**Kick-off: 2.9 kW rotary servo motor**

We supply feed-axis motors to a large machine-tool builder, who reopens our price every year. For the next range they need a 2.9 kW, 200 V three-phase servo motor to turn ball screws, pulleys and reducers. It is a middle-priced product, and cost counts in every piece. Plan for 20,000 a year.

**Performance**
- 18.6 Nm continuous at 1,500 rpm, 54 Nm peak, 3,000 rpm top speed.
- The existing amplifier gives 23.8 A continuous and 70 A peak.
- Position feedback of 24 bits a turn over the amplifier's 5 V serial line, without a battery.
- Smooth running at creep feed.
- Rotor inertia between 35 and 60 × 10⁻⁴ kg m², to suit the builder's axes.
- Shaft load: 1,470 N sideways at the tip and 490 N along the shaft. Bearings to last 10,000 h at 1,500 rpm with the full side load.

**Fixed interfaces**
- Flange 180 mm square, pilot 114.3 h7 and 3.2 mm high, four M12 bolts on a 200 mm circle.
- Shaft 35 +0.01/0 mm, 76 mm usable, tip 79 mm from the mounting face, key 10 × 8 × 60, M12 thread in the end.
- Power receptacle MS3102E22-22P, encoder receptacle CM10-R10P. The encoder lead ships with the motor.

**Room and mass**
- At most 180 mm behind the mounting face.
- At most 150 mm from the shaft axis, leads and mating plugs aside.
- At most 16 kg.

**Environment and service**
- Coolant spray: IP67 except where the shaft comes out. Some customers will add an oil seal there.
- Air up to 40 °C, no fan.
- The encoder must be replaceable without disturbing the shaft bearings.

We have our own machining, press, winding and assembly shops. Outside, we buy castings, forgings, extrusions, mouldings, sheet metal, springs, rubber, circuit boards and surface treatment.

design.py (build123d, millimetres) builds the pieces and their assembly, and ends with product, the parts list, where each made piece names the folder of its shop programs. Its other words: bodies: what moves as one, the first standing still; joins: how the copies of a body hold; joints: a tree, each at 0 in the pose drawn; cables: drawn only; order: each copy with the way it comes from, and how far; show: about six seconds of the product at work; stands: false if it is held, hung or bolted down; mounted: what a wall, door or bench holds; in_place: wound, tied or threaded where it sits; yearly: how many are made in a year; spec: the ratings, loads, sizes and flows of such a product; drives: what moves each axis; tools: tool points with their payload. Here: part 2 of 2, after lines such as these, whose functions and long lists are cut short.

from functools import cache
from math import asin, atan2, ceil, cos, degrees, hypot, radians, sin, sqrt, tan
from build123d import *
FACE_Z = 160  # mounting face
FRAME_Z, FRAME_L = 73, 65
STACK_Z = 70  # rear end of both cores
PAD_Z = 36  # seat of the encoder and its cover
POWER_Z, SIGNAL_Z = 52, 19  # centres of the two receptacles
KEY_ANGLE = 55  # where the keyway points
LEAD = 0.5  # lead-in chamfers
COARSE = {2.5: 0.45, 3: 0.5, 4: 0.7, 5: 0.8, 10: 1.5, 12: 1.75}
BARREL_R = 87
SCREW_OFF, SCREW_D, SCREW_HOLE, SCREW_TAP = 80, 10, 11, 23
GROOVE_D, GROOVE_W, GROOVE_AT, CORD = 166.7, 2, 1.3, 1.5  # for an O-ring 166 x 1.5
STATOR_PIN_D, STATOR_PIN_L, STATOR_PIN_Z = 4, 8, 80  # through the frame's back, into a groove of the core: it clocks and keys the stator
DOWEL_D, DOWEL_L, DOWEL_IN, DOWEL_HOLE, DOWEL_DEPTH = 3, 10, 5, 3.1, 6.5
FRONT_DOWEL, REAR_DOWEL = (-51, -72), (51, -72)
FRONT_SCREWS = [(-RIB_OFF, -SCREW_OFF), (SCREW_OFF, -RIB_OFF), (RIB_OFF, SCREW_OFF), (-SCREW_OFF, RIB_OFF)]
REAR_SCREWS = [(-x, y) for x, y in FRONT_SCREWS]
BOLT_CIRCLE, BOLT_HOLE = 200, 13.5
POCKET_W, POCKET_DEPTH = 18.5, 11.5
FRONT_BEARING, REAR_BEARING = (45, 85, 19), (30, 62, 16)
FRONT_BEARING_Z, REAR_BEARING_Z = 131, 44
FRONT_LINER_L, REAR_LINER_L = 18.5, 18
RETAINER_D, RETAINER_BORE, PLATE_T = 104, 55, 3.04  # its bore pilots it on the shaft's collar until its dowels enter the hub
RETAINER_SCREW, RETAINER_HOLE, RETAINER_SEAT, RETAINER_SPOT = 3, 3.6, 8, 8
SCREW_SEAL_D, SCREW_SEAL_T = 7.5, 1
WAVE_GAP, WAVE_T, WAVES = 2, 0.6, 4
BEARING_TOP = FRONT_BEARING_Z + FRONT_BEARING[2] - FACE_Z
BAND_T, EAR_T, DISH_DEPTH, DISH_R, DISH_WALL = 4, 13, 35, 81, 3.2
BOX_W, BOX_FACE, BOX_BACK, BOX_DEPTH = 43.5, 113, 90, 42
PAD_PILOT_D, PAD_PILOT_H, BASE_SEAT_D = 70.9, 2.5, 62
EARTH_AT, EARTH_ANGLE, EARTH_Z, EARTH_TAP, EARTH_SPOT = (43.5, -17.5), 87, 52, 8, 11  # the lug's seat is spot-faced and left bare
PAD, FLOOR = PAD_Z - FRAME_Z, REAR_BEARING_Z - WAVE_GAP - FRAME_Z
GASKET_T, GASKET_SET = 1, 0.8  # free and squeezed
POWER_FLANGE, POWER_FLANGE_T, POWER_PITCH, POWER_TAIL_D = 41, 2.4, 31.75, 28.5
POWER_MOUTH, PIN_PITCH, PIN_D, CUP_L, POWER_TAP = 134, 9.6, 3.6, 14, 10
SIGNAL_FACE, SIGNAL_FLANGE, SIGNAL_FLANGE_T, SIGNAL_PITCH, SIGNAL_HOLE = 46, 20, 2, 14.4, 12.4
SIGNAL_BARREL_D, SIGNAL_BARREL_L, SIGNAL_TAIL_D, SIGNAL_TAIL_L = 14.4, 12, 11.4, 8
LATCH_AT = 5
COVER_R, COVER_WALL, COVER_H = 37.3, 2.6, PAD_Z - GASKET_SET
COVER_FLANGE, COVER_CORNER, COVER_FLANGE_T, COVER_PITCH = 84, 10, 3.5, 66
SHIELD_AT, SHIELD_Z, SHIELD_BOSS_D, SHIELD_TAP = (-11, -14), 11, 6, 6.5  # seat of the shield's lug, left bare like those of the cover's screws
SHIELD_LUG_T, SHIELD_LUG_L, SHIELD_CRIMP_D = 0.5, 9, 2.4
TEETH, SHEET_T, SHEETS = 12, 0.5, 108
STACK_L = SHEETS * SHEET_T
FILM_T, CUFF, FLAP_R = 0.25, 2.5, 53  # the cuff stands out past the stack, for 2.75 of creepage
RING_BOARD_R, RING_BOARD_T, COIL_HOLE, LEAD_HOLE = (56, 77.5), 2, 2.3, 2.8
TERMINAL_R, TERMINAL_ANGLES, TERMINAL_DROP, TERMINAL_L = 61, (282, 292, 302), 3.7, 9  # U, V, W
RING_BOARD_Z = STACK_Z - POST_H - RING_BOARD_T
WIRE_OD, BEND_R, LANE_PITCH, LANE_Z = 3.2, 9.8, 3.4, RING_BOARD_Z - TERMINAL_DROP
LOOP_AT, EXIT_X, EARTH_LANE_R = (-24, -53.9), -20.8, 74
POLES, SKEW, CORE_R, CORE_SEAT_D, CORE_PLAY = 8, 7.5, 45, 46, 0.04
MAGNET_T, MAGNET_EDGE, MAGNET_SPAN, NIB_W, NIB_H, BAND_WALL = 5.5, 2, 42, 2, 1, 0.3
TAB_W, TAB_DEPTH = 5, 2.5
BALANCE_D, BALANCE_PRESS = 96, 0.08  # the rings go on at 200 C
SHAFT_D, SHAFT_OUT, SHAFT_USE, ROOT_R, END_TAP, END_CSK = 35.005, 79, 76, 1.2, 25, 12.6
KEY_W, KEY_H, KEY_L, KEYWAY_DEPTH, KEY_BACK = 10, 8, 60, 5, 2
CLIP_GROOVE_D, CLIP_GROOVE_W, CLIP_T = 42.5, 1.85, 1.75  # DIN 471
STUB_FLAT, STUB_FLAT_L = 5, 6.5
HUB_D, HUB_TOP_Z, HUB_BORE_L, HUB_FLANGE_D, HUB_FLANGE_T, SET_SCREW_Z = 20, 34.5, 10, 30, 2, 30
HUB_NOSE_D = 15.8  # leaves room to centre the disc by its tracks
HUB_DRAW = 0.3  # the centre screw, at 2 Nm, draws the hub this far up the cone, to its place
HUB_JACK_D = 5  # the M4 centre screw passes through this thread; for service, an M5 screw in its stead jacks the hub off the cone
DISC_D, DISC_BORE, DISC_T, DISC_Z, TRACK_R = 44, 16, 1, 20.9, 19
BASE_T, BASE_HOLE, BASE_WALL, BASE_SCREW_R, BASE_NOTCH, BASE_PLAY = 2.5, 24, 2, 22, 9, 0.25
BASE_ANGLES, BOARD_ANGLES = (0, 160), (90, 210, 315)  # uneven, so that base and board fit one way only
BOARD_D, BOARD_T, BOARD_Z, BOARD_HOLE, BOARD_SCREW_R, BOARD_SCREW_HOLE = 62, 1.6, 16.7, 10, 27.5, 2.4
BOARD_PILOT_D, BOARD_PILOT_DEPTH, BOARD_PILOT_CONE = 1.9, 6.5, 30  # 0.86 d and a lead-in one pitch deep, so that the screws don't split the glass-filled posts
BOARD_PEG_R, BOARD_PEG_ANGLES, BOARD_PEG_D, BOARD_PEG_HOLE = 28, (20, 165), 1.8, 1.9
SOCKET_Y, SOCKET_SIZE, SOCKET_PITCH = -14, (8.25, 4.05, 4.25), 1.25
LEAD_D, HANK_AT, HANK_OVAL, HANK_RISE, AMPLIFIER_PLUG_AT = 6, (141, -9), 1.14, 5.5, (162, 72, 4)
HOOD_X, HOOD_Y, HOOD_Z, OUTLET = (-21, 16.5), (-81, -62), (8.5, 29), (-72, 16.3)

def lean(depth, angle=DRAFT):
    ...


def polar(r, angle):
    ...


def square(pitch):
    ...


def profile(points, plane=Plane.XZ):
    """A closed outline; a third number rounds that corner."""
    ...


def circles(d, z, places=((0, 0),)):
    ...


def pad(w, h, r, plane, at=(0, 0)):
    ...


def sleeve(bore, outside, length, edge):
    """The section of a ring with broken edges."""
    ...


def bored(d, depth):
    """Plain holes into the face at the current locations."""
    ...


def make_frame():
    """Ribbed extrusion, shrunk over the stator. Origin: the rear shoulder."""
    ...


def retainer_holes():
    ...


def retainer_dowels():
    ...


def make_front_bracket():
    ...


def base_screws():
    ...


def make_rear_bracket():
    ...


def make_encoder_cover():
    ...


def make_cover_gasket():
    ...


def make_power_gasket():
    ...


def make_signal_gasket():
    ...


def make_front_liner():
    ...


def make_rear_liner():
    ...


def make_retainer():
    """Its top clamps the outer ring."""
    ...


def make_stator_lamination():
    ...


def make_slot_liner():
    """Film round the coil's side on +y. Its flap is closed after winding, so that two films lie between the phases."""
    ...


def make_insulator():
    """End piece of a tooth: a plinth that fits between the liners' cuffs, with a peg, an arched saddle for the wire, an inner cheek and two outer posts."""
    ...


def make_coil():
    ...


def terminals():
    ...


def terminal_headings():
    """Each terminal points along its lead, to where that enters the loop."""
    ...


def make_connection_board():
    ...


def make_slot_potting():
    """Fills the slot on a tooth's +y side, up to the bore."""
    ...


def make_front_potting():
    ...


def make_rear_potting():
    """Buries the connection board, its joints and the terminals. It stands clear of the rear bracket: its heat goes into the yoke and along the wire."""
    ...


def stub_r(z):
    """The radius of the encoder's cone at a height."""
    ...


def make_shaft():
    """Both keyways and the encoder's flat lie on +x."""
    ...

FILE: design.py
def make_rotor_lamination():
    """Its tab lies half the skew off a pole, so the second row is the same sheet turned over."""
    with BuildPart() as sheet:
        with BuildSketch():
            Circle(CORE_R)
            with PolarLocations(CORE_R, POLES, SKEW / 2 + 180 / POLES):
                RectangleRounded(2 * NIB_H, NIB_W, 0.3)
            Circle((CORE_SEAT_D + CORE_PLAY) / 2, mode=Mode.SUBTRACT)
            with Locations((CORE_SEAT_D / 2, 0)):
                RectangleRounded(2 * TAB_DEPTH - 0.6, TAB_W - 0.06, 0.4)
        extrude(amount=SHEET_T)
    return sheet.part


def make_balance_ring():
    with BuildPart() as ring:
        extrude(circles(BALANCE_D, 0), PLATE_T)
        with Locations((0, 0, PLATE_T)):
            CounterSinkHole((CORE_SEAT_D - BALANCE_PRESS) / 2, CORE_SEAT_D / 2 + LEAD, PLATE_T, 90)
    return ring.part


def make_magnet():
    half = MAGNET_SPAN / 2
    with BuildPart() as magnet:
        with BuildSketch():
            with BuildLine():
                ThreePointArc(polar(CORE_R, -half), (CORE_R, 0), polar(CORE_R, half))
                ThreePointArc(polar(CORE_R + MAGNET_EDGE, -half), (CORE_R + MAGNET_T, 0), polar(CORE_R + MAGNET_EDGE, half))
                for a in (half, -half):
                    Line(polar(CORE_R, a), polar(CORE_R + MAGNET_EDGE, a))
            make_face()
        extrude(amount=STACK_L / 2)
    return magnet.part


def make_magnet_band():
    with BuildPart() as band:
        extrude(circles(2 * (CORE_R + MAGNET_T + BAND_WALL), 0), STACK_L)
        Hole(CORE_R + MAGNET_T)
    return band.part


def make_key():
    """Round at its inner end, which is the origin's side; it stands on the keyway's floor, along +z."""
    with BuildPart() as key:
        with BuildSketch(Plane.YZ):
            SlotCenterPoint((0, KEY_L), (0, KEY_W / 2), KEY_W)
            with Locations((0, KEY_L / 2)):
                Rectangle(KEY_W, KEY_L, mode=Mode.INTERSECT)
        extrude(amount=KEY_H)
        chamfer(key.faces().sort_by(Axis.X)[-1].edges(), 0.4)
    return key.part


# ======== Encoder

def hub_bore():
    """The radii of the hub's cone before it is drawn on: at its mouth and at its floor."""
    return [stub_r(HUB_TOP_Z - HUB_DRAW - depth) for depth in (LEAD, HUB_BORE_L)]


def make_encoder_hub():
    """Origin: the face that carries the disc. The centre screw draws its conical bore onto the shaft; the set screw only clocks it."""
    top, (r, small) = HUB_TOP_Z - DISC_Z - DISC_T, hub_bore()
    with BuildPart() as hub:
        revolve(profile([(HUB_JACK_D / 2, -DISC_T), (HUB_NOSE_D / 2 - 0.3, -DISC_T), (HUB_NOSE_D / 2, 0.3 - DISC_T), (HUB_NOSE_D / 2, 0), (HUB_FLANGE_D / 2, 0), (HUB_FLANGE_D / 2, HUB_FLANGE_T), (HUB_D / 2, HUB_FLANGE_T),
                         (HUB_D / 2, top - LEAD), (HUB_D / 2 - LEAD, top), (r + LEAD, top), (r, top - LEAD), (small, top - HUB_BORE_L), (HUB_JACK_D / 2, top - HUB_BORE_L)]), Axis.Z)
        with Locations(Plane.YZ.offset(HUB_D / 2)), Locations((0, SET_SCREW_Z - DISC_Z - DISC_T)):
            bored(3, HUB_D / 2)
    return hub.part


def make_encoder_disc():
    with BuildPart() as disc:
        extrude(circles(DISC_D, 0), DISC_T)
        Hole(DISC_BORE / 2)
    return disc.part


def make_encoder_base():
    """Carries the board, shades the disc and keeps the bracket's heat from both. Origin: its seat; the wall stands along +z."""
    r, height = (BASE_SEAT_D - BASE_PLAY) / 2, PAD_Z - BOARD_Z - BOARD_T
    posts, pegs = [polar(BOARD_SCREW_R, -a) for a in BOARD_ANGLES], [polar(BOARD_PEG_R, -a) for a in BOARD_PEG_ANGLES]
    with BuildPart() as base:
        revolve(profile([(BASE_HOLE / 2, 0), (r, 0), (r - lean(height, 1), height), (r - BASE_WALL, height), (r - BASE_WALL - lean(height, 1), BASE_T, 1), (BASE_HOLE / 2, BASE_T)]), Axis.Z)
        extrude(circles(4.8, height, posts), height - 1, dir=(0, 0, -1), taper=-0.6)
        extrude(circles(3.4, height, pegs), height - 1, dir=(0, 0, -1), taper=-0.6)
        extrude(circles(BOARD_PEG_D, height, pegs), BOARD_T + 0.4)
        chamfer(base.edges().group_by(Axis.Z)[-1], 0.4)
        notch = profile([(-BASE_NOTCH / 2, BASE_T + 1, 1), (BASE_NOTCH / 2, BASE_T + 1, 1), (BASE_NOTCH / 2 + 0.8, height + 1), (-BASE_NOTCH / 2 - 0.8, height + 1)], Plane.YZ.offset(r - 5))
        extrude(Rot(0, 0, -KEY_ANGLE) * notch, 6, dir=(*polar(1, -KEY_ANGLE), 0), mode=Mode.SUBTRACT)  # lets the key reach the hub's set screw
        with Locations(*[(x, y, height) for x, y in posts]):
            CounterSinkHole(BOARD_PILOT_D / 2, BOARD_SCREW_HOLE / 2, BOARD_PILOT_DEPTH, BOARD_PILOT_CONE)
        with Locations(*[(x, -y, BASE_T) for x, y in base_screws()]):
            bored(3.4, BASE_T)
    return base.part


def make_encoder_board():
    with BuildPart() as board:
        with BuildSketch():
            Circle(BOARD_D / 2)
            Circle(BOARD_HOLE / 2, mode=Mode.SUBTRACT)
            with Locations(*[polar(BOARD_SCREW_R, a) for a in BOARD_ANGLES]):
                Circle(BOARD_SCREW_HOLE / 2, mode=Mode.SUBTRACT)
            with Locations(*[polar(BOARD_PEG_R, a) for a in BOARD_PEG_ANGLES]):
                Circle(BOARD_PEG_HOLE / 2, mode=Mode.SUBTRACT)
        extrude(amount=BOARD_T)
    return board.part


# ======== Bought parts

def cap_screw(d, length):
    head, key = {3: (5.5, 2.5), 4: (7, 3), 10: (16, 8)}[d]
    with BuildPart() as screw:
        revolve(profile([(0, -length), (0.4 * d, -length), (d / 2, 0.1 * d - length), (d / 2, 0), (head / 2, 0), (head / 2, 0.92 * d), (head / 2 - 0.08 * d, d), (0, d)]), Axis.Z)
        with BuildSketch(Plane.XY.offset(d)):
            RegularPolygon(key / 2, 6, major_radius=False)
        extrude(amount=-0.55 * d, mode=Mode.SUBTRACT)
    return screw.part


def pan_screw(d, length, washer=0):
    """With a cross recess; washer: the thickness of a captive lock washer."""
    head, high = {2.2: (4, 1.6), 2.5: (5, 2.1), 3: (5.6, 2.4), 4: (8, 3.1)}[d]
    with BuildPart() as screw:
        revolve(profile([(0, -length), (0.38 * d, -length), (d / 2, 0.12 * d - length), (d / 2, 0), (head / 2, 0), (head / 2, washer + high, 0.55 * high), (0, washer + high)]), Axis.Z)
        if washer:
            extrude(circles(head + 0.6, 0), washer)
        for turn in (0, 90):
            slot = profile([(-0.28 * head, washer + high), (-0.08 * head, washer + 0.35 * high), (0.08 * head, washer + 0.35 * high), (0.28 * head, washer + high)])
            extrude(Rot(0, 0, turn) * slot, 0.11 * d, both=True, mode=Mode.SUBTRACT)
    return screw.part


def make_set_screw():
    with BuildPart() as screw:
        revolve(profile([(0, 0), (1.5, 0), (1.5, -4.5), (1, -5), (0, -5)]), Axis.Z)
        with BuildSketch():
            RegularPolygon(0.75, 6, major_radius=False)
        extrude(amount=-2, mode=Mode.SUBTRACT)
    return screw.part


def make_dowel(d=DOWEL_D, length=DOWEL_L):
    with BuildPart() as dowel:
        extrude(circles(d, 0), length)
        chamfer(dowel.edges().filter_by(GeomType.CIRCLE), d / 10)
    return dowel.part


def make_screw_seal():
    """A steel ring with a rubber lip, which clings to its screw."""
    with BuildPart() as seal:
        extrude(circles(SCREW_SEAL_D, 0), SCREW_SEAL_T)
        Hole(RETAINER_SCREW / 2 + 0.02)
    return seal.part


def inner_ring(bore, outside, width):
    with BuildPart() as ring:
        revolve(sleeve(bore, bore + 0.32 * (outside - bore), width, 0.8), Axis.Z)
        with Locations((0, 0, width / 2)):
            Torus((bore + outside) / 4, 0.155 * (outside - bore) + 0.02, mode=Mode.SUBTRACT)
    return ring.part


def outer_ring(bore, outside, width):
    """With its row of balls and both seals, which stand back from the faces."""
    a, b, c = bore / 2 + 0.16 * (outside - bore) + 0.02, outside / 2 - 0.13 * (outside - bore), outside / 2
    with BuildPart() as ring:
        revolve(profile([(a, 0.7), (b, 0.7), (b, 0), (c - 0.8, 0), (c, 0.8), (c, width - 0.8), (c - 0.8, width), (b, width), (b, width - 0.7), (a, width - 0.7)]), Axis.Z)
        with Locations((0, 0, width / 2)):
            Torus((bore + outside) / 4, 0.155 * (outside - bore))
    return ring.part


def make_circlip():
    with BuildPart() as clip:
        with BuildSketch():
            with Locations((-1, 0)):
                Circle(CLIP_GROOVE_D / 2 + 3.7)
            with Locations((CLIP_GROOVE_D / 2 + 3, 0)):
                RectangleRounded(7, 14, 2)
            Circle(CLIP_GROOVE_D / 2, mode=Mode.SUBTRACT)
            with Locations((CLIP_GROOVE_D / 2 + 3, 0)):
                Rectangle(10, 2.5, mode=Mode.SUBTRACT)
                with Locations((0.3, 4), (0.3, -4)):
                    Circle(1.25, mode=Mode.SUBTRACT)
        extrude(amount=CLIP_T)
    return clip.part


def make_wave_washer():
    """3.5 high when free; drawn 0.15 into the bracket and into the outer ring that it presses."""
    swing, count = (WAVE_GAP + 0.3 - WAVE_T) / 2, 8 * WAVES
    rims = [Edge.make_spline([(*polar(r, 360 * k / count), swing * (1 + cos(radians(45 * k))) - 0.15) for k in range(count)], periodic=True, parameters=list(range(count + 1))) for r in (26, 30.5)]
    with BuildPart() as washer:
        extrude(Face.make_surface_from_curves(*rims), WAVE_T, dir=(0, 0, 1))
    return washer.part


def make_o_ring():
    with BuildPart() as ring:
        Torus((166 + CORD) / 2, CORD / 2)
    return ring.part


def make_power_shell():
    """Origin: the back of its flange; the mouth looks along +z. Thread 1 3/8-18, with a key inside on +x."""
    mouth = POWER_MOUTH - BOX_FACE - GASKET_SET
    crests = [p for k in range(8) for p in ((16.75, 4 + 1.41 * k), (17.45, 4.55 + 1.41 * k), (17.45, 4.8 + 1.41 * k))]
    with BuildPart() as shell:
        extrude(pad(POWER_FLANGE, POWER_FLANGE, 4.5, Plane.XY), POWER_FLANGE_T)
        revolve(profile([(0, -8), (POWER_TAIL_D / 2, -8), (POWER_TAIL_D / 2, 0), (17.45, 0), (17.45, 3.4), *crests, (16.5, 15.5), (16.5, mouth - 0.4), (16.1, mouth), (15.3, mouth),
                         (15, mouth - 0.3), (15, 4), (0, 4)]), Axis.Z)
        with Locations((14.5, 0, 4)):
            Box(1.8, 2.2, mouth - 5, align=(Align.CENTER, Align.CENTER, Align.MIN))
        with Locations(*square(POWER_PITCH)):
            Hole(1.65)
        with Locations(*square(PIN_PITCH)):
            Hole(PIN_D / 2)
    return shell.part


def make_power_pin():
    with BuildPart() as pin:
        revolve(profile([(0, 4 - CUP_L), (1.3, 4 - CUP_L), (1.3, -CUP_L), (PIN_D / 2, -CUP_L), (PIN_D / 2, 18, 1.6), (0, 18)]), Axis.Z)
    return pin.part


def make_signal_receptacle():
    top = SIGNAL_FLANGE_T + SIGNAL_BARREL_L
    with BuildPart() as shell:
        extrude(pad(SIGNAL_FLANGE, SIGNAL_FLANGE, 2.5, Plane.XY), SIGNAL_FLANGE_T)
        revolve(profile([(0, -SIGNAL_TAIL_L), (SIGNAL_TAIL_D / 2, -SIGNAL_TAIL_L), (SIGNAL_TAIL_D / 2, 0), (SIGNAL_BARREL_D / 2, 0), (SIGNAL_BARREL_D / 2, top - LEAD), (SIGNAL_BARREL_D / 2 - LEAD, top), (6, top), (6, 5), (0, 5)]), Axis.Z)
        extrude(circles(0.8, 5, [(2.2 * (i - (n - 1) / 2), 2.4 * row) for row, n in ((-1, 3), (0, 4), (1, 3)) for i in range(n)]), 5)
        with Locations((0, 0, SIGNAL_FLANGE_T + LATCH_AT)):
            Torus(SIGNAL_BARREL_D / 2 + 0.4, 0.8, mode=Mode.SUBTRACT)
        with Locations(*square(SIGNAL_PITCH)):
            Hole(1.4)
    return shell.part


def make_signal_plug():
    """Angled plug with a release tab. Origin: the receptacle's axis, on the motor's axis."""
    (x0, x1), (y0, y1), (z0, z1) = HOOD_X, HOOD_Y, [z - SIGNAL_Z for z in HOOD_Z]
    seat = SIGNAL_FACE + GASKET_SET + SIGNAL_FLANGE_T + SIGNAL_BARREL_L
    with BuildPart() as plug:
        extrude(profile([(x0 - 2, z1, 4), (x0, z0, 8), (x1, z0, 4), (x1, z1, 4)], Plane.XZ.offset(-y1)), y1 - y0, dir=(0, -1, 0))
        fillet(plug.faces().sort_by(Axis.Y)[0].edges(), 2)
        extrude(pad(16, 12, 1.5, Plane.XY.offset(z0 + 1), (1, y0 + 6.5)), -3.6)
        with Locations(Plane.XZ.offset(-y1)):
            Cylinder(9.5, 10, align=(Align.CENTER, Align.CENTER, Align.MAX))
        with Locations(Plane.XZ.offset(seat)):
            Cylinder(SIGNAL_BARREL_D / 2 + 0.02, SIGNAL_BARREL_L, align=(Align.CENTER, Align.CENTER, Align.MAX), mode=Mode.SUBTRACT)
        with Locations(Plane.XZ.offset(seat - SIGNAL_BARREL_L + LATCH_AT)):
            Torus(SIGNAL_BARREL_D / 2 + 0.4, 0.78)  # latch ring
        with Locations(Plane.YZ.offset(x1 - 1)), Locations((OUTLET[0], OUTLET[1] - SIGNAL_Z)):
            Cone(4.4, 3.5, 7, align=(Align.CENTER, Align.CENTER, Align.MIN))
    return plug.part


def make_amplifier_plug():
    """Six poles, in a grey hood with grips. Origin: where the lead enters."""
    with BuildPart() as plug:
        extrude(profile([(0, -7, 1.5), (29, -7, 1), (33, -5.5), (33, 5.5), (29, 7, 1), (0, 7, 1.5)], Plane.XY), 4, both=True)
        chamfer(plug.faces().sort_by(Axis.Z)[-1].edges() + plug.faces().sort_by(Axis.Z)[0].edges(), 0.6)
        extrude(pad(10, 4.4, 1, Plane.YZ.offset(33)), 9.5)
        with Locations(*[(x, y, 0) for x in (7, 15, 23) for y in (-7, 7)]):
            Box(1.2, 1.2, 8, mode=Mode.SUBTRACT)
    return plug.part


def make_cable_tie():
    with BuildPart() as tie:
        with BuildSketch():
            RectangleRounded(14.6, 14.6, 4.2)
            with Locations((-8, 3)):
                RectangleRounded(3.4, 4, 0.6)
            RectangleRounded(12.6, 12.6, 3.2, mode=Mode.SUBTRACT)
        extrude(amount=1.25, both=True)
    return tie.part


def make_earth_lug():
    with BuildPart() as lug:
        extrude(circles(8.5, 0), 0.8)
        with Locations((5, 0, 0)):
            Box(6, 4.5, 0.8, align=(Align.CENTER, Align.CENTER, Align.MIN))
        with Locations(Plane.YZ.offset(7)), Locations((0, 2.3)):
            Cylinder(2.5, 6, align=(Align.CENTER, Align.CENTER, Align.MIN))
        Hole(2.15)
    return lug.part


def make_shield_lug():
    """Its crimp barrel points toward -y."""
    with BuildPart() as lug:
        extrude(circles(5.5, 0), SHIELD_LUG_T)
        Box(SHIELD_CRIMP_D, SHIELD_LUG_L, SHIELD_LUG_T, align=(Align.CENTER, Align.MAX, Align.MIN))
        with Locations(Plane.XZ.offset(SHIELD_LUG_L)), Locations((0, (SHIELD_LUG_T + SHIELD_CRIMP_D) / 2)):
            Cylinder(SHIELD_CRIMP_D / 2, 4, align=(Align.CENTER, Align.CENTER, Align.MAX))
        Hole(1.35)
    return lug.part


def make_lead_terminal():
    """Its pin is soldered into the board; the crimp barrel lies under the board, toward -y."""
    with BuildPart() as terminal:
        extrude(circles(LEAD_HOLE - 0.2, -TERMINAL_DROP), TERMINAL_DROP + RING_BOARD_T - 0.1)
        extrude(circles(4, 0), -0.6)
        with Locations(Plane.XZ.offset(-1.6)), Locations((0, -TERMINAL_DROP)):
            Cylinder(2.2, TERMINAL_L + 1.6, align=(Align.CENTER, Align.CENTER, Align.MIN))
    return terminal.part


def make_board_socket():
    """Four poles, keyed; it hangs under the board with its mouth toward -y."""
    with BuildPart() as socket:
        Box(*SOCKET_SIZE, align=(Align.CENTER, Align.CENTER, Align.MAX))
        with Locations((0, -1, -SOCKET_SIZE[2] / 2)):
            Box(6.3, 4, 3, mode=Mode.SUBTRACT)
        with Locations((0, -0.1, -SOCKET_SIZE[2])):
            Box(2.4, 1.6, 2, mode=Mode.SUBTRACT)
    return socket.part


def make_pigtail_plug():
    with BuildPart() as plug:
        with Locations((0, -2, -SOCKET_SIZE[2] / 2)):
            Box(6.25, 6, 2.96)
        extrude(profile([(-0.88, -3.5), (-0.88, -4), (-0.6, -4), (0.6, -3.5)], Plane.YZ), 1.1, both=True)  # latch
    return plug.part


# ======== Places

def toward_viewer(y, z, x=0):
    return Location((x, -y, z), (90, 0, 0))


def upside_down(x, y, z):
    return Location((x, y, z), (180, 0, 0))


TOOTH_PLACES = [Location((0, 0, STACK_Z), (0, 0, 360 / TEETH * k)) for k in range(TEETH)]
OTHER_END = upside_down(0, 0, STACK_L)
ROTOR = Rot(0, 0, KEY_ANGLE)
POWER_PLACE = toward_viewer(BOX_FACE + GASKET_SET, POWER_Z)
SIGNAL_PLACE = toward_viewer(SIGNAL_FACE + GASKET_SET, SIGNAL_Z)
TIE_ANGLES = (112, 50)


def hank(r, angle, z):
    x, y = polar(r, angle)
    return [HANK_AT[0] + x, HANK_AT[1] + HANK_OVAL * y, z + HANK_RISE * (1 + y / r) / 2]


if __name__ == "__main__":
    stator_sheet, rotor_sheet, slot_liner, insulator, coil, magnet = make_stator_lamination(), make_rotor_lamination(), make_slot_liner(), make_insulator(), make_coil(), make_magnet()
    balance_ring, o_ring, dowel, power_pin, cable_tie = make_balance_ring(), make_o_ring(), make_dowel(), make_power_pin(), make_cable_tie()
    bracket_screw, retainer_screw, cover_screw, base_screw = cap_screw(SCREW_D, 30), cap_screw(RETAINER_SCREW, 25), cap_screw(4, 12), cap_screw(3, 8)
    power_screw, signal_screw, board_screw = pan_screw(3, 11.2, 0.8), pan_screw(2.5, 6), pan_screw(2.2, 6.5)
    terminal, slot_potting, screw_seal, row = make_lead_terminal(), make_slot_potting(), make_screw_seal(), SHEETS // 2
    assembly = Compound(children=[
        Location((0, 0, FRAME_Z)) * make_frame(),  # Frame-1
        Location((0, 0, FACE_Z)) * make_front_bracket(),  # Front bracket-1

        Location((0, 0, FRAME_Z)) * make_rear_bracket(),  # Rear bracket-1
        Location() * make_encoder_cover(),  # Encoder cover-1
        *[Location((x, y, FACE_Z - POCKET_DEPTH)) * bracket_screw for x, y in FRONT_SCREWS],  # Bracket screw
        *[upside_down(x, y, FRAME_Z - EAR_T) * bracket_screw for x, y in REAR_SCREWS],  # Bracket screw
        Location((*FRONT_DOWEL, FRAME_Z + FRAME_L - DOWEL_IN)) * dowel,  # Dowel-1
        upside_down(*REAR_DOWEL, FRAME_Z + DOWEL_IN) * dowel,  # Dowel-2
        *[Location((x, y, FRONT_BEARING_Z - PLATE_T)) * dowel for x, y in retainer_dowels()],  # Dowel
        Location((0, BARREL_R, STATOR_PIN_Z), (90, 0, 0)) * make_dowel(STATOR_PIN_D, STATOR_PIN_L),  # Stator pin-1
        Location((0, 0, FRAME_Z + FRAME_L + GROOVE_AT + GROOVE_W / 2)) * o_ring,  # O-ring-1
        Location((0, 0, FRAME_Z - GROOVE_AT - GROOVE_W / 2)) * o_ring,  # O-ring-2
        *[tooth * Pos(0, 0, i * SHEET_T) * stator_sheet for tooth in TOOTH_PLACES for i in range(SHEETS)],  # Stator lamination
        *[tooth * side * slot_liner for tooth in TOOTH_PLACES for side in (Location(), OTHER_END)],  # Slot liner
        *[tooth * end * insulator for tooth in TOOTH_PLACES for end in (upside_down(0, 0, 0), Pos(0, 0, STACK_L))],  # Insulator
        *[tooth * coil for tooth in TOOTH_PLACES],  # Coil
        Location((0, 0, RING_BOARD_Z)) * make_connection_board(),  # Connection board-1
        *[Location((x, y, RING_BOARD_Z), (0, 0, heading + 90)) * terminal for (x, y), heading in zip(terminals(), terminal_headings())],  # Lead terminal
        Location((0, 0, STACK_Z + STACK_L)) * make_front_potting(),  # Front potting-1
        upside_down(0, 0, STACK_Z) * make_rear_potting(),  # Rear potting-1
        *[tooth * slot_potting for tooth in TOOTH_PLACES],  # Slot potting
        ROTOR * Pos(0, 0, FACE_Z) * make_shaft(),  # Shaft-1
        ROTOR * Pos(SHAFT_D / 2 - KEYWAY_DEPTH, 0, FACE_Z + SHAFT_OUT - KEY_BACK - KEY_L) * make_key(),  # Key-1
        *[ROTOR * Pos(0, 0, STACK_Z + STACK_L - (i + 1) * SHEET_T) * rotor_sheet for i in range(row)],  # Rotor lamination
        *[ROTOR * upside_down(0, 0, STACK_Z + STACK_L / 2 - i * SHEET_T) * rotor_sheet for i in range(row)],  # Rotor lamination
        *[ROTOR * Location((0, 0, STACK_Z + STACK_L / 2), (0, 0, SKEW / 2 + 360 / POLES * k)) * magnet for k in range(POLES)],  # Magnet
        *[ROTOR * Location((0, 0, STACK_Z), (0, 0, -SKEW / 2 + 360 / POLES * k)) * magnet for k in range(POLES)],  # Magnet
        Location((0, 0, STACK_Z)) * make_magnet_band(),  # Magnet band-1
        Location((0, 0, STACK_Z + STACK_L)) * balance_ring,  # Balance ring-1
        Location((0, 0, STACK_Z - PLATE_T)) * balance_ring,  # Balance ring-2
        Location((0, 0, FRONT_BEARING_Z)) * inner_ring(*FRONT_BEARING),  # Front bearing inner ring-1
        Location((0, 0, FRONT_BEARING_Z)) * outer_ring(*FRONT_BEARING),  # Front bearing outer ring-1
        Location((0, 0, REAR_BEARING_Z)) * inner_ring(*REAR_BEARING),  # Rear bearing inner ring-1
        Location((0, 0, REAR_BEARING_Z)) * outer_ring(*REAR_BEARING),  # Rear bearing outer ring-1
        Location((0, 0, FACE_Z + BEARING_TOP)) * make_circlip(),  # Circlip-1
        Location((0, 0, FACE_Z + BEARING_TOP - FRONT_LINER_L)) * make_front_liner(),  # Front liner-1
        Location((0, 0, FRAME_Z + FLOOR)) * make_rear_liner(),  # Rear liner-1
        Location((0, 0, FRAME_Z + FLOOR)) * make_wave_washer(),  # Wave washer-1
        Location((0, 0, FRONT_BEARING_Z - PLATE_T)) * make_retainer(),  # Retainer-1
        *[Location((x, y, FACE_Z - RETAINER_SEAT)) * screw_seal for x, y in retainer_holes()],  # Screw seal
        *[Location((x, y, FACE_Z - RETAINER_SEAT + SCREW_SEAL_T)) * retainer_screw for x, y in retainer_holes()],  # Retainer screw
        Location((*EARTH_AT, EARTH_Z), (0, 0, EARTH_ANGLE)) * make_earth_lug(),  # Earth lug-1
        Location((*EARTH_AT, EARTH_Z + 0.8)) * pan_screw(4, 7.2, 0.8),  # Earth screw-1
        toward_viewer(BOX_FACE + (GASKET_SET - GASKET_T) / 2, POWER_Z) * make_power_gasket(),  # Power gasket-1
        POWER_PLACE * make_power_shell(),  # Power receptacle-1
        *[POWER_PLACE * Pos(x, y) * power_pin for x, y in square(PIN_PITCH)],  # Power pin
        *[POWER_PLACE * Pos(x, y, POWER_FLANGE_T) * power_screw for x, y in square(POWER_PITCH)],  # Power screw
        upside_down(0, 0, PAD_Z) * make_encoder_base(),  # Encoder base-1
        *[upside_down(x, y, PAD_Z - BASE_T) * base_screw for x, y in base_screws()],  # Base screw
        ROTOR * Pos(0, 0, DISC_Z + DISC_T) * make_encoder_hub(),  # Encoder hub-1
        Location((0, 0, DISC_Z)) * make_encoder_disc(),  # Encoder disc-1
        upside_down(0, 0, DISC_Z) * cover_screw,  # Hub screw-1
        ROTOR * Location((STUB_FLAT + 5, 0, SET_SCREW_Z), (0, 90, 0)) * make_set_screw(),  # Set screw-1
        Location((0, 0, BOARD_Z)) * make_encoder_board(),  # Encoder board-1
        *[upside_down(*polar(BOARD_SCREW_R, a), BOARD_Z) * board_screw for a in BOARD_ANGLES],  # Board screw
        Location((0, SOCKET_Y, BOARD_Z)) * make_board_socket(),  # Board socket-1
        Location((0, SOCKET_Y, BOARD_Z)) * make_pigtail_plug(),  # Pigtail plug-1
        Location((0, 0, COVER_H + (GASKET_SET - GASKET_T) / 2)) * make_cover_gasket(),  # Cover gasket-1
        *[upside_down(x, y, COVER_H - COVER_FLANGE_T) * cover_screw for x, y in square(COVER_PITCH)],  # Cover screw
        toward_viewer(SIGNAL_FACE + (GASKET_SET - GASKET_T) / 2, SIGNAL_Z) * make_signal_gasket(),  # Signal gasket-1
        SIGNAL_PLACE * make_signal_receptacle(),  # Signal receptacle-1
        *[SIGNAL_PLACE * Pos(x, y, SIGNAL_FLANGE_T) * signal_screw for x, y in square(SIGNAL_PITCH)],  # Signal screw
        Location((*SHIELD_AT, SHIELD_Z)) * make_shield_lug(),  # Shield lug-1
        Location((*SHIELD_AT, SHIELD_Z + SHIELD_LUG_T)) * signal_screw,  # Signal screw-5
        Location((0, 0, SIGNAL_Z)) * make_signal_plug(),  # Signal plug-1
        Location(AMPLIFIER_PLUG_AT) * make_amplifier_plug(),  # Amplifier plug-1
        *[Pos(*hank(36, a, 8)) * Rot(0, 0, a) * Rot(90, 0, 0) * cable_tie for a in TIE_ANGLES],  # Cable tie
    ])


# ======== The product

def copies(piece, count, first=1):
    return [f"{piece}-{i}" for i in range(first, first + count)]


def tooth_sheets(k):
    return copies("Stator lamination", SHEETS, k * SHEETS + 1)


def put(names, way=None, travel=0):
    return {"put": names if isinstance(names, list) else [names], **({"from": way, "travel": travel} if way else {})}


def made(folder, material, finish, **more):
    return {"folder": folder, "material": material, "finish": finish, **more}


def bought(name, material, finish, grams, **more):
    return {"bought": name, "material": material, "finish": finish, "grams": grams, **more}


def thread(d, start, end, male=False):
    return {"male": male, "d": d, "pitch": COARSE[d], "from": start, "to": end}


UP, DOWN, FRONT = [0, 0, 1], [0, 0, -1], [0, -1, 0]
KEY_WAY = [*polar(1, KEY_ANGLE), 0]
CORE_SHEETS, MAGNETS, PINS = copies("Rotor lamination", SHEETS), copies("Magnet", 2 * POLES), copies("Power pin", 4)
BLACK, SCREW_STEEL = "#101114 paint", "blackened steel"
POWER_UNIT = "receptacle MS3102E22-22P, sealed, 4 pins, 46 A 500 V"
FRONT_UNIT, REAR_UNIT = "ball bearing 6209-2RZ C3, 45 x 85 x 19, polyurea grease", "ball bearing 6206-2RZ C3, 30 x 62 x 16, polyurea grease"


def tooth_steps(k):
    sheets = tooth_sheets(k)
    return {"group": f"tooth {k + 1}", "steps": [
        put(sheets[0]), *[put(sheet, UP, 2) for sheet in sheets[1:]],
        put(copies("Slot liner", 2, 2 * k + 1), UP, STACK_L + 2 * CUFF),
        put(f"Insulator-{2 * k + 1}", DOWN, 10), put(f"Insulator-{2 * k + 2}", UP, 10),
        {"put": [f"Coil-{k + 1}"], "in_place": "wound"}]}


def tooth_joins(k):
    sheets, rear, front = tooth_sheets(k), f"Insulator-{2 * k + 1}", f"Insulator-{2 * k + 2}"
    return [*[[a, b, "glue"] for a, b in zip(sheets, sheets[1:])],  # bonding varnish
            # the coil traps insulators and liners, and the resin then bonds them along the whole stack
            [rear, sheets[0], "glue"], [front, sheets[-1], "glue"], *[[liner, sheets[SHEETS // 2], "glue"] for liner in copies("Slot liner", 2, 2 * k + 1)],
            [f"Coil-{k + 1}", rear, "linked"], [f"Coil-{k + 1}", front, "linked"], [f"Coil-{k + 1}", "Connection board-1", "solder"],
            ["Rear potting-1", sheets[0], "glue"], ["Front potting-1", sheets[-1], "glue"],
            *[[f"Slot potting-{k + 1}", other, "glue"] for other in (f"Slot liner-{2 * k + 1}", "Rear potting-1", "Front potting-1")]]


def cable(d, finish, *points):
    return {"d": d, "finish": finish, "through": [["stator", list(at), list(way)] for at, way in points]}


# Insert 22-22, seen on the pins: A to D run clockwise from the key, which is on the right.
CUPS = {letter: Vector(x * PIN_PITCH / 2, CUP_L - BOX_FACE - GASKET_SET, POWER_Z + z * PIN_PITCH / 2) for letter, (x, z) in zip("ABCD", ((1, -1), (-1, -1), (-1, 1), (1, 1)))}


def curve(centre, r, start, end):
    """Points of a lead along an arc in its lane."""
    steps, way = ceil(abs(end - start) / 45), 90 if end > start else -90
    return [(Vector(*centre, LANE_Z) + polar(r, a), (*polar(1, a + way), 0)) for a in (start + (end - start) * k / steps for k in range(steps + 1))]


def jog(start, end, way):
    """The middle and the end of an S-bend."""
    chord = (end - start).normalized()
    return [((start + end) / 2, chord * 2 * chord.dot(Vector(way)) - Vector(way)), (end, way)]


def phase_lead(k, pin, colour):
    """The three lie side by side in one flat loop, which lets the cups stand 40 mm outside the box for soldering and sleeving."""
    heading, both = terminal_headings()[k], 2 * (BEND_R + LANE_PITCH)
    way, r = Vector(*polar(1, heading)), BEND_R + k * LANE_PITCH
    out = curve((EXIT_X, LOOP_AT[1] - both), both - r, 90, 0)
    return cable(WIRE_OD, f"{colour} plastic", (Vector(*terminals()[k], LANE_Z) + way * TERMINAL_L, way), *curve(LOOP_AT, r, heading - 90, 270), *out, *jog(out[-1][0], CUPS[pin], FRONT))


def earth_lead(pin):
    """It drops from the lug into the lane, turns in a loop of its own, which gives it its slack, and comes back along the wall."""
    way, leaves = Vector(*polar(1, EARTH_ANGLE)), 283
    start, beside = Vector(*EARTH_AT, EARTH_Z + 2.3) + way * 13, Vector(*EARTH_AT) + polar(BEND_R, EARTH_ANGLE - 90)
    loop = beside + way * (sqrt(beside.dot(way) ** 2 + (EARTH_LANE_R - BEND_R) ** 2 - beside.length ** 2) - beside.dot(way))
    meets, out = degrees(atan2(loop.Y, loop.X)), curve(polar(EARTH_LANE_R + BEND_R, leaves), BEND_R, leaves - 180, 180)
    return cable(WIRE_OD, "green plastic", (start, way), *jog(start, Vector(start.X, start.Y, LANE_Z) + way * 17, way), *curve((loop.X, loop.Y), BEND_R, EARTH_ANGLE + 90, meets),
                 *curve((0, 0), EARTH_LANE_R, meets, leaves - 360)[1:-1], *out, *jog(out[-1][0], CUPS[pin], FRONT))


def pigtail(x, colour):
    """One core of four. Its turn under the board lets the cover stand 60 mm off while the plug is put in."""
    r, (cx, cy) = 9 - x, (9, SOCKET_Y - 5)
    turn = [((cx + u, cy + v, z), (-v, u, -2 * (z > 7))) for (u, v), z in zip([polar(r, a) for a in (270, 0, 90)], (12, 8.5, 6))]
    return cable(1, f"{colour} plastic", ((x, cy, BOARD_Z - SOCKET_SIZE[2] / 2), FRONT), *turn, ((x, cy, 7), (0, -1, 0.2)), ((1.7 * x, SIGNAL_TAIL_L - SIGNAL_FACE - GASKET_SET, SIGNAL_Z - 2.4), FRONT))


def shield_lead():
    """From the receptacle's shield pin, under the board's edge, to the lug in the cover."""
    (x, y), tail = SHIELD_AT, SIGNAL_TAIL_L - SIGNAL_FACE - GASKET_SET
    return cable(1, "green plastic", ((-3.3, tail, SIGNAL_Z), (0, 1, 0)), ((-6, tail + 5.5, SIGNAL_Z - 3), (-0.9, 0.7, -1)),
                 ((x, y - SHIELD_LUG_L, SHIELD_Z + (SHIELD_LUG_T + SHIELD_CRIMP_D) / 2), (0, 1, 0)))


def hank_points():
    """Four turns, clockwise from above."""
    rounds = [(39.5, 8), (39.5, 9.2), (39.5, 3), (33.2, 3), (33.2, 9.2), (33.2, 9.2)]
    points = []
    for k in range(0, 33):
        (r0, z0), (r1, z1), part = rounds[k // 8], rounds[k // 8 + 1], k % 8 / 8
        angle = 90 - 45 * k
        points.append((hank(r0 + (r1 - r0) * part, angle, z0 + (z1 - z0) * part), (sin(radians(angle)), -HANK_OVAL * cos(radians(angle)), -HANK_RISE / 2 / r0 * cos(radians(angle)))))
    return points


product = {
    "name": "AC servo motor, 2.9 kW, 200 V, 180 mm flange, 24-bit encoder",
    "yearly": 20000,
    "pieces": {
        "Frame": made("frame", "aluminium 6063-T6", BLACK),
        "Front bracket": made("front_bracket", "aluminium A380", BLACK),
        "Rear bracket": made("rear_bracket", "aluminium A380", BLACK),
        "Encoder cover": made("encoder_cover", "aluminium A380", BLACK),
        "Shaft": made("shaft", "steel C45", "steel"),
        "Stator lamination": made("stator_lamination", "electrical steel M400-50A", "steel"),
        "Slot liner": made("slot_liner", "PET", "white plastic"),  # aramid paper on PET, class F
        "Insulator": made("insulator", "PPS-GF40", "#e8e2d0 plastic"),
        "Coil": made("coil", "copper", "copper"),  # enamelled wire, wound on its own insulated tooth
        "Connection board": made("connection_board", "FR4", "green plastic"),
        "Rotor lamination": made("rotor_lamination", "electrical steel M400-50A", "steel"),
        "Balance ring": made("balance_ring", "stainless steel 304", "stainless steel"),
        "Front liner": made("front_liner", "steel C45", "steel"),
        "Rear liner": made("rear_liner", "steel C45", "steel"),
        "Retainer": made("retainer", "structural steel S355", "zinc steel"),
        "Encoder base": made("encoder_base", "PPS-GF40", "black plastic"),
        "Encoder hub": made("encoder_hub", "aluminium 6061-T6", "aluminium"),
        "Encoder board": made("encoder_board", "FR4", "green plastic"),
        "Cover gasket": made("cover_gasket", "rubber NBR", "black rubber"),
        "Power gasket": made("power_gasket", "rubber NBR", "black rubber"),
        "Signal gasket": made("signal_gasket", "rubber NBR", "black rubber"),
        "Front potting": bought("epoxy potting resin, class F, front fill", "resin", "#b9975b plastic", 250),
        "Rear potting": bought("epoxy potting resin, class F, rear fill", "resin", "#b9975b plastic", 270),
        "Slot potting": bought("epoxy potting resin, class F, fill of one slot", "resin", "#b9975b plastic", 22),
        "Magnet": bought("arc magnet NdFeB N42UH, 33 x 27 x 5.5, nickel-plated", "steel", "chrome", 30.4),
        "Magnet band": bought("glass-fibre banding tape, 0.3 x 10, epoxy-impregnated", "fabric", "#c9b26b plastic", 10),
        "Front bearing inner ring": bought(FRONT_UNIT, "bearing steel 100Cr6", "steel", 130),
        "Front bearing outer ring": bought(FRONT_UNIT, "bearing steel 100Cr6", "steel", 290),
        "Rear bearing inner ring": bought(REAR_UNIT, "bearing steel 100Cr6", "steel", 60),
        "Rear bearing outer ring": bought(REAR_UNIT, "bearing steel 100Cr6", "steel", 140),
        "Circlip": bought("circlip DIN 471 45 x 1.75", "spring steel", SCREW_STEEL, 7.5, flexible=True),
        "Wave washer": bought("wave spring washer 52 x 61 x 0.6, four waves, free height 3.5, 200 N at 2.0", "spring steel", SCREW_STEEL, 3.8, flexible=True),
        "Key": bought("parallel key ISO 773 10 x 8 x 60, one end round", "steel C45", "steel", 37),
        "O-ring": {"bought": "ORING 166x1.5", "material": "rubber FKM", "finish": "black rubber"},
        "Dowel": {"bought": "ISO2338 3x10"},
        "Stator pin": {"bought": "ISO2338 4x8"},
        "Screw seal": bought("bonded seal M3, 7.5 x 1, self-centring, steel with an NBR lip", "steel DC01", SCREW_STEEL, 0.25),
        "Bracket screw": {"bought": "ISO4762 M10x30", "finish": SCREW_STEEL},
        "Retainer screw": {"bought": "ISO4762 M3x25", "finish": SCREW_STEEL},
        "Cover screw": {"bought": "ISO4762 M4x12", "finish": SCREW_STEEL},
        "Hub screw": {"bought": "ISO4762 M4x12", "finish": SCREW_STEEL},
        "Base screw": {"bought": "ISO4762 M3x8", "finish": SCREW_STEEL},
        "Set screw": {"bought": "ISO4026 M3x5", "finish": SCREW_STEEL},
        "Board screw": {"bought": "TAPPING 2.2x6.5"},
        "Earth screw": bought("pan head screw M4x8 with captive toothed washer, cross recess", "bolt steel 23MnB4", "zinc steel", 1.8, threads=[thread(4, [0, 0, 0], [0, 0, -7.2], True)]),
        "Signal screw": {"bought": "ISO7045 M2.5x6"},
        "Power screw": bought("pan head screw M3x12 with captive spring washer, cross recess", "bolt steel 23MnB4", "chrome", 1.1, threads=[thread(3, [0, 0, 0], [0, 0, -11.2], True)]),
        "Lead terminal": bought("angled crimp terminal for a board, 3.5 mm2, 40 A", "copper", "tin", 1),
        "Earth lug": bought("ring terminal M4 for 3.5 mm2", "copper", "tin", 1.2),
        "Shield lug": bought("ring terminal M2.5 for 0.2 mm2", "copper", "tin", 0.3),
        "Power receptacle": bought(POWER_UNIT, "aluminium A380", "#1c1d1f paint", 30),
        "Power pin": bought(POWER_UNIT, "copper", "chrome", 2.6),
        "Signal receptacle": bought("receptacle CM10-R10P, 10 pins, 3 A", "zinc", "#1c1d1f paint", 12),
        "Signal plug": bought("angled plug for CM10-R10P, 10 poles, latching", "PBT-GF30", "black plastic", 28),
        "Amplifier plug": bought("encoder plug, 6 poles, for the amplifier", "PBT-GF30", "#77787a plastic", 9),
        "Cable tie": bought("cable tie 2.5 x 100", "PA6", "#a8a8a8 plastic", 0.2),
        "Encoder disc": bought("glass code disc 44 x 16 x 1, chromium tracks, 24 bit", "glass", "chrome", 3.3),
        "Board socket": bought("board socket JST SM04B-GHS, 4 poles, keyed, 1 A", "PA6", "white plastic", 0.3),
        "Pigtail plug": bought("plug JST GHR-04V, 4 poles, keyed, latching", "PBT-GF30", "white plastic", 0.2),
    },
    "bodies": {
        "stator": ["Frame-1"],
        "rotor": ["Shaft-1", "Key-1", *CORE_SHEETS, *MAGNETS, "Magnet band-1", *copies("Balance ring", 2), "Front bearing inner ring-1", "Rear bearing inner ring-1", "Circlip-1",
                  "Encoder hub-1", "Encoder disc-1", "Hub screw-1", "Set screw-1"],
    },
    "joins": [
        *[join for k in range(TEETH) for join in tooth_joins(k)],
        *[[terminal, "Connection board-1", "solder"] for terminal in copies("Lead terminal", 3)],
        # the core is held by the frame's shrink fit on the closed ring, and keyed by the stator pin
        ["Front potting-1", "Frame-1", "glue"], ["Rear potting-1", "Frame-1", "glue"],
        *[[a, b, "glue"] for a, b in zip(CORE_SHEETS, CORE_SHEETS[1:])],
        *[[sheet, "Shaft-1", "glue"] for sheet in CORE_SHEETS],  # retaining compound fills the play at bore and tab, so the core has no backlash
        # each magnet is bonded to all 54 sheets of its row
        *[[m, CORE_SHEETS[SHEETS // 4 + i // POLES * SHEETS // 2], "glue"] for i, m in enumerate(MAGNETS)],
        *[["Magnet band-1", m, "tie"] for m in MAGNETS],
        *[[ring, "Shaft-1", "press"] for ring in (*copies("Balance ring", 2), "Front bearing inner ring-1", "Rear bearing inner ring-1")],
        ["Key-1", "Shaft-1", "press"],
        ["Front liner-1", "Front bracket-1", "press"], ["Rear liner-1", "Rear bracket-1", "press"],
        *[[pin, "Frame-1", "press"] for pin in ("Dowel-1", "Dowel-2", "Stator pin-1")], *[[pin, "Retainer-1", "press"] for pin in copies("Dowel", 2, 3)],
        ["Encoder disc-1", "Encoder hub-1", "glue"], ["Board socket-1", "Encoder board-1", "solder"],
        ["Pigtail plug-1", "Board socket-1", "snap"], ["Signal plug-1", "Signal receptacle-1", "snap"],
        # screws in metal that have no lock washer are set with a removable thread locker, and the stator pin with a sealing compound
    ],
    "joints": [{"name": "shaft", "type": "hinge", "on": "stator", "moves": "rotor", "at": [0, 0, FACE_Z], "axis": UP}],
    "drives": [{"joint": "shaft", "by": ["Coil-1", "Magnet-1"], "rated": 18.6, "peak": 54, "speed": 18000, "brake": False}],  # all 12 coils on all 16 magnets; rated at 1500 rpm, top speed 3000
    "tools": [{"on": "Shaft-1", "at": [0, 0, FACE_Z + SHAFT_OUT], "payload_kg": 50}],  # the allowed thrust of 490 N
    # Supply, all from the amplifier, which also holds the overload trip, the dynamic brake and safe torque off:
    #   three phases, 200 V, 23.8 A rated and 70 A peak: U on pin A, V on B, W on C, three leads of 3.5 mm2, connection board, four coils in series a phase, star point on the board;
    #   earth: pin D, a lead of 3.5 mm2, lug and screw on a bare seat of the rear bracket;
    #   5 V, 150 mA, and one RS-485 pair: amplifier plug, encoder lead, signal plug and receptacle, pigtail, encoder board (5 V for the sensor and its LED; 3.3 V for its ports, processor, thermistor and transceiver);
    #   the encoder lead's shield: its pin of the signal receptacle, a short core, lug and screw in the cover, and the cover's screws to the rear bracket.
    "cables": [
        phase_lead(0, "A", "red"), phase_lead(1, "B", "white"), phase_lead(2, "C", "blue"), earth_lead("D"),
        *[pigtail(SOCKET_PITCH * (1.5 - k), colour) for k, colour in enumerate(("red", "black", "blue", "white"))],  # 5 V, 0 V and the data pair
        shield_lead(),
        cable(LEAD_D, "black rubber", ((HOOD_X[1] + 6, *OUTLET), (1, 0, 0)), ((44, -65, 15.5), (1, 0.6, -0.1)), ((66, -44, 11), (1, 1.4, -0.1)), ((89, 6, 11), (0.5, 1, 0)), ((108, 28, 13), (1, 0.7, 0)),
              *hank_points(), (AMPLIFIER_PLUG_AT, (1, 0, 0))),
    ],
    "order": [
        *[tooth_steps(k) for k in range(TEETH)],
        {"group": "wound ring", "steps": [put("@tooth 1"), *[put(f"@tooth {k + 1}", UP, 90) for k in range(1, TEETH)], put("Connection board-1", DOWN, 10), put(copies("Lead terminal", 3), DOWN, 8)]},
        {"group": "retainer", "steps": [put("Retainer-1"), put(copies("Dowel", 2, 3), UP, 6)]},
        {"group": "rotor", "steps": [
            put("Shaft-1"), put("Balance ring-1", DOWN, 105), *[put(sheet, DOWN, 102) for sheet in CORE_SHEETS], put("Balance ring-2", DOWN, 50),
            *[put(m, [*polar(1, KEY_ANGLE + 360 / POLES * i + SKEW * (0.5 - i // POLES)), 0], 20) for i, m in enumerate(MAGNETS)],
            {"put": ["Magnet band-1"], "in_place": "wound"},
            put("@retainer", UP, 115), put(["Front bearing inner ring-1", "Front bearing outer ring-1"], UP, 115), put("Circlip-1", UP, 95),
            put(["Rear bearing inner ring-1", "Rear bearing outer ring-1"], DOWN, 40)]},
        {"group": "front end", "steps": [put("Front bracket-1"), put("Front liner-1", DOWN, 25)]},  # both liners are bored once they are in
        # the bracket is warmed; the retainer is held by its rim until its dowels have entered the hub
        {"group": "rotor in its bracket", "steps": [put("@rotor"), put("@front end", UP, 115), put(copies("Screw seal", 4), UP, 15), put(copies("Retainer screw", 4), UP, 40)]},
        {"group": "rear end", "steps": [put("Rear bracket-1"), put("Rear liner-1", UP, 35), put("Wave washer-1", UP, 35), put("Earth lug-1", UP, 30), put("Earth screw-1", UP, 35)]},
        # with the hub on a master cone, the disc is centred by its tracks under a microscope, to 0.002, before the adhesive is cured
        {"group": "pickup", "steps": [put("Encoder hub-1"), put("Encoder disc-1", DOWN, 5)]},
        {"group": "board", "steps": [put("Encoder board-1"), put("Board socket-1", DOWN, 8)]},
        {"group": "cover", "steps": [put("Encoder cover-1"), put("Signal gasket-1", FRONT, 8), put("Signal receptacle-1", FRONT, 12), put(copies("Signal screw", 4), FRONT, 18),
                                     put("Shield lug-1", UP, 30), put("Signal screw-5", UP, 35)]},
        put("Frame-1"), put("Stator pin-1", [0, 1, 0], 10), put("@wound ring", DOWN, 80),  # the frame is heated to 150 C
        *[{"put": fill, "in_place": "poured"} for fill in (["Rear potting-1"], copies("Slot potting", TEETH), ["Front potting-1"])],
        # the wound frame goes back to the lathe for its spigots
        put(["Dowel-1", "O-ring-1"], UP, 12), put(["Dowel-2", "O-ring-2"], DOWN, 25),
        put("@rotor in its bracket", UP, 130), put(copies("Bracket screw", 4), UP, 45),
        put("@rear end", DOWN, 55), put(copies("Bracket screw", 4, 5), DOWN, 45),  # the leads are drawn taut through the box while the bracket closes
        put("Power gasket-1", FRONT, 10), put(["Power receptacle-1", *PINS], FRONT, 25), put(copies("Power screw", 4), FRONT, 25),
        put("Encoder base-1", DOWN, 15), put(copies("Base screw", 2), DOWN, 25),
        put("@pickup", DOWN, 20), put("Hub screw-1", DOWN, 18), put("Set screw-1", KEY_WAY, 30),
        put("@board", DOWN, 10), put(copies("Board screw", 3), DOWN, 12),
        # the shaft is run against a reference encoder, and the board stores its error table and the commutation zero
        put("Cover gasket-1", DOWN, 30), put("Pigtail plug-1", FRONT, 8), put("@cover", DOWN, 30), put(copies("Cover screw", 4), DOWN, 35),
        put("Key-1", KEY_WAY, 12), put("Signal plug-1", FRONT, 15), put("Amplifier plug-1", UP, 10), {"put": copies("Cable tie", 2), "in_place": "tied"},
    ],
    "show": [
        {"move": {"shaft": 90}, "seconds": 0.8}, {"move": {"shaft": 180}, "seconds": 0.8},
        {"move": {"shaft": 900}, "seconds": 2.4, "steady": True}, {"move": {"shaft": 0}, "seconds": 2},
    ],
    "stands": False,  # in use it is bolted to a machine by its flange
    "mounted": ["Front bracket-1"],
    "spec": {
        "grams": 13500, "size": [None, None, FACE_Z + SHAFT_OUT], "volts": 200, "watts": 2900,
        "mates": [["Front bracket-1", f"PCD {BOLT_CIRCLE}"], ["Shaft-1", "M12"]],
        "loads": [{"on": "Shaft-1", "newtons": 1470, "way": [1, 0, 0], "at": [0, 0, FACE_Z + SHAFT_OUT]}, {"on": "Shaft-1", "newtons": 490, "way": DOWN, "at": [0, 0, FACE_Z + SHAFT_OUT]},
                  {"joint": "shaft", "newton_metres": 54}],
    },
}
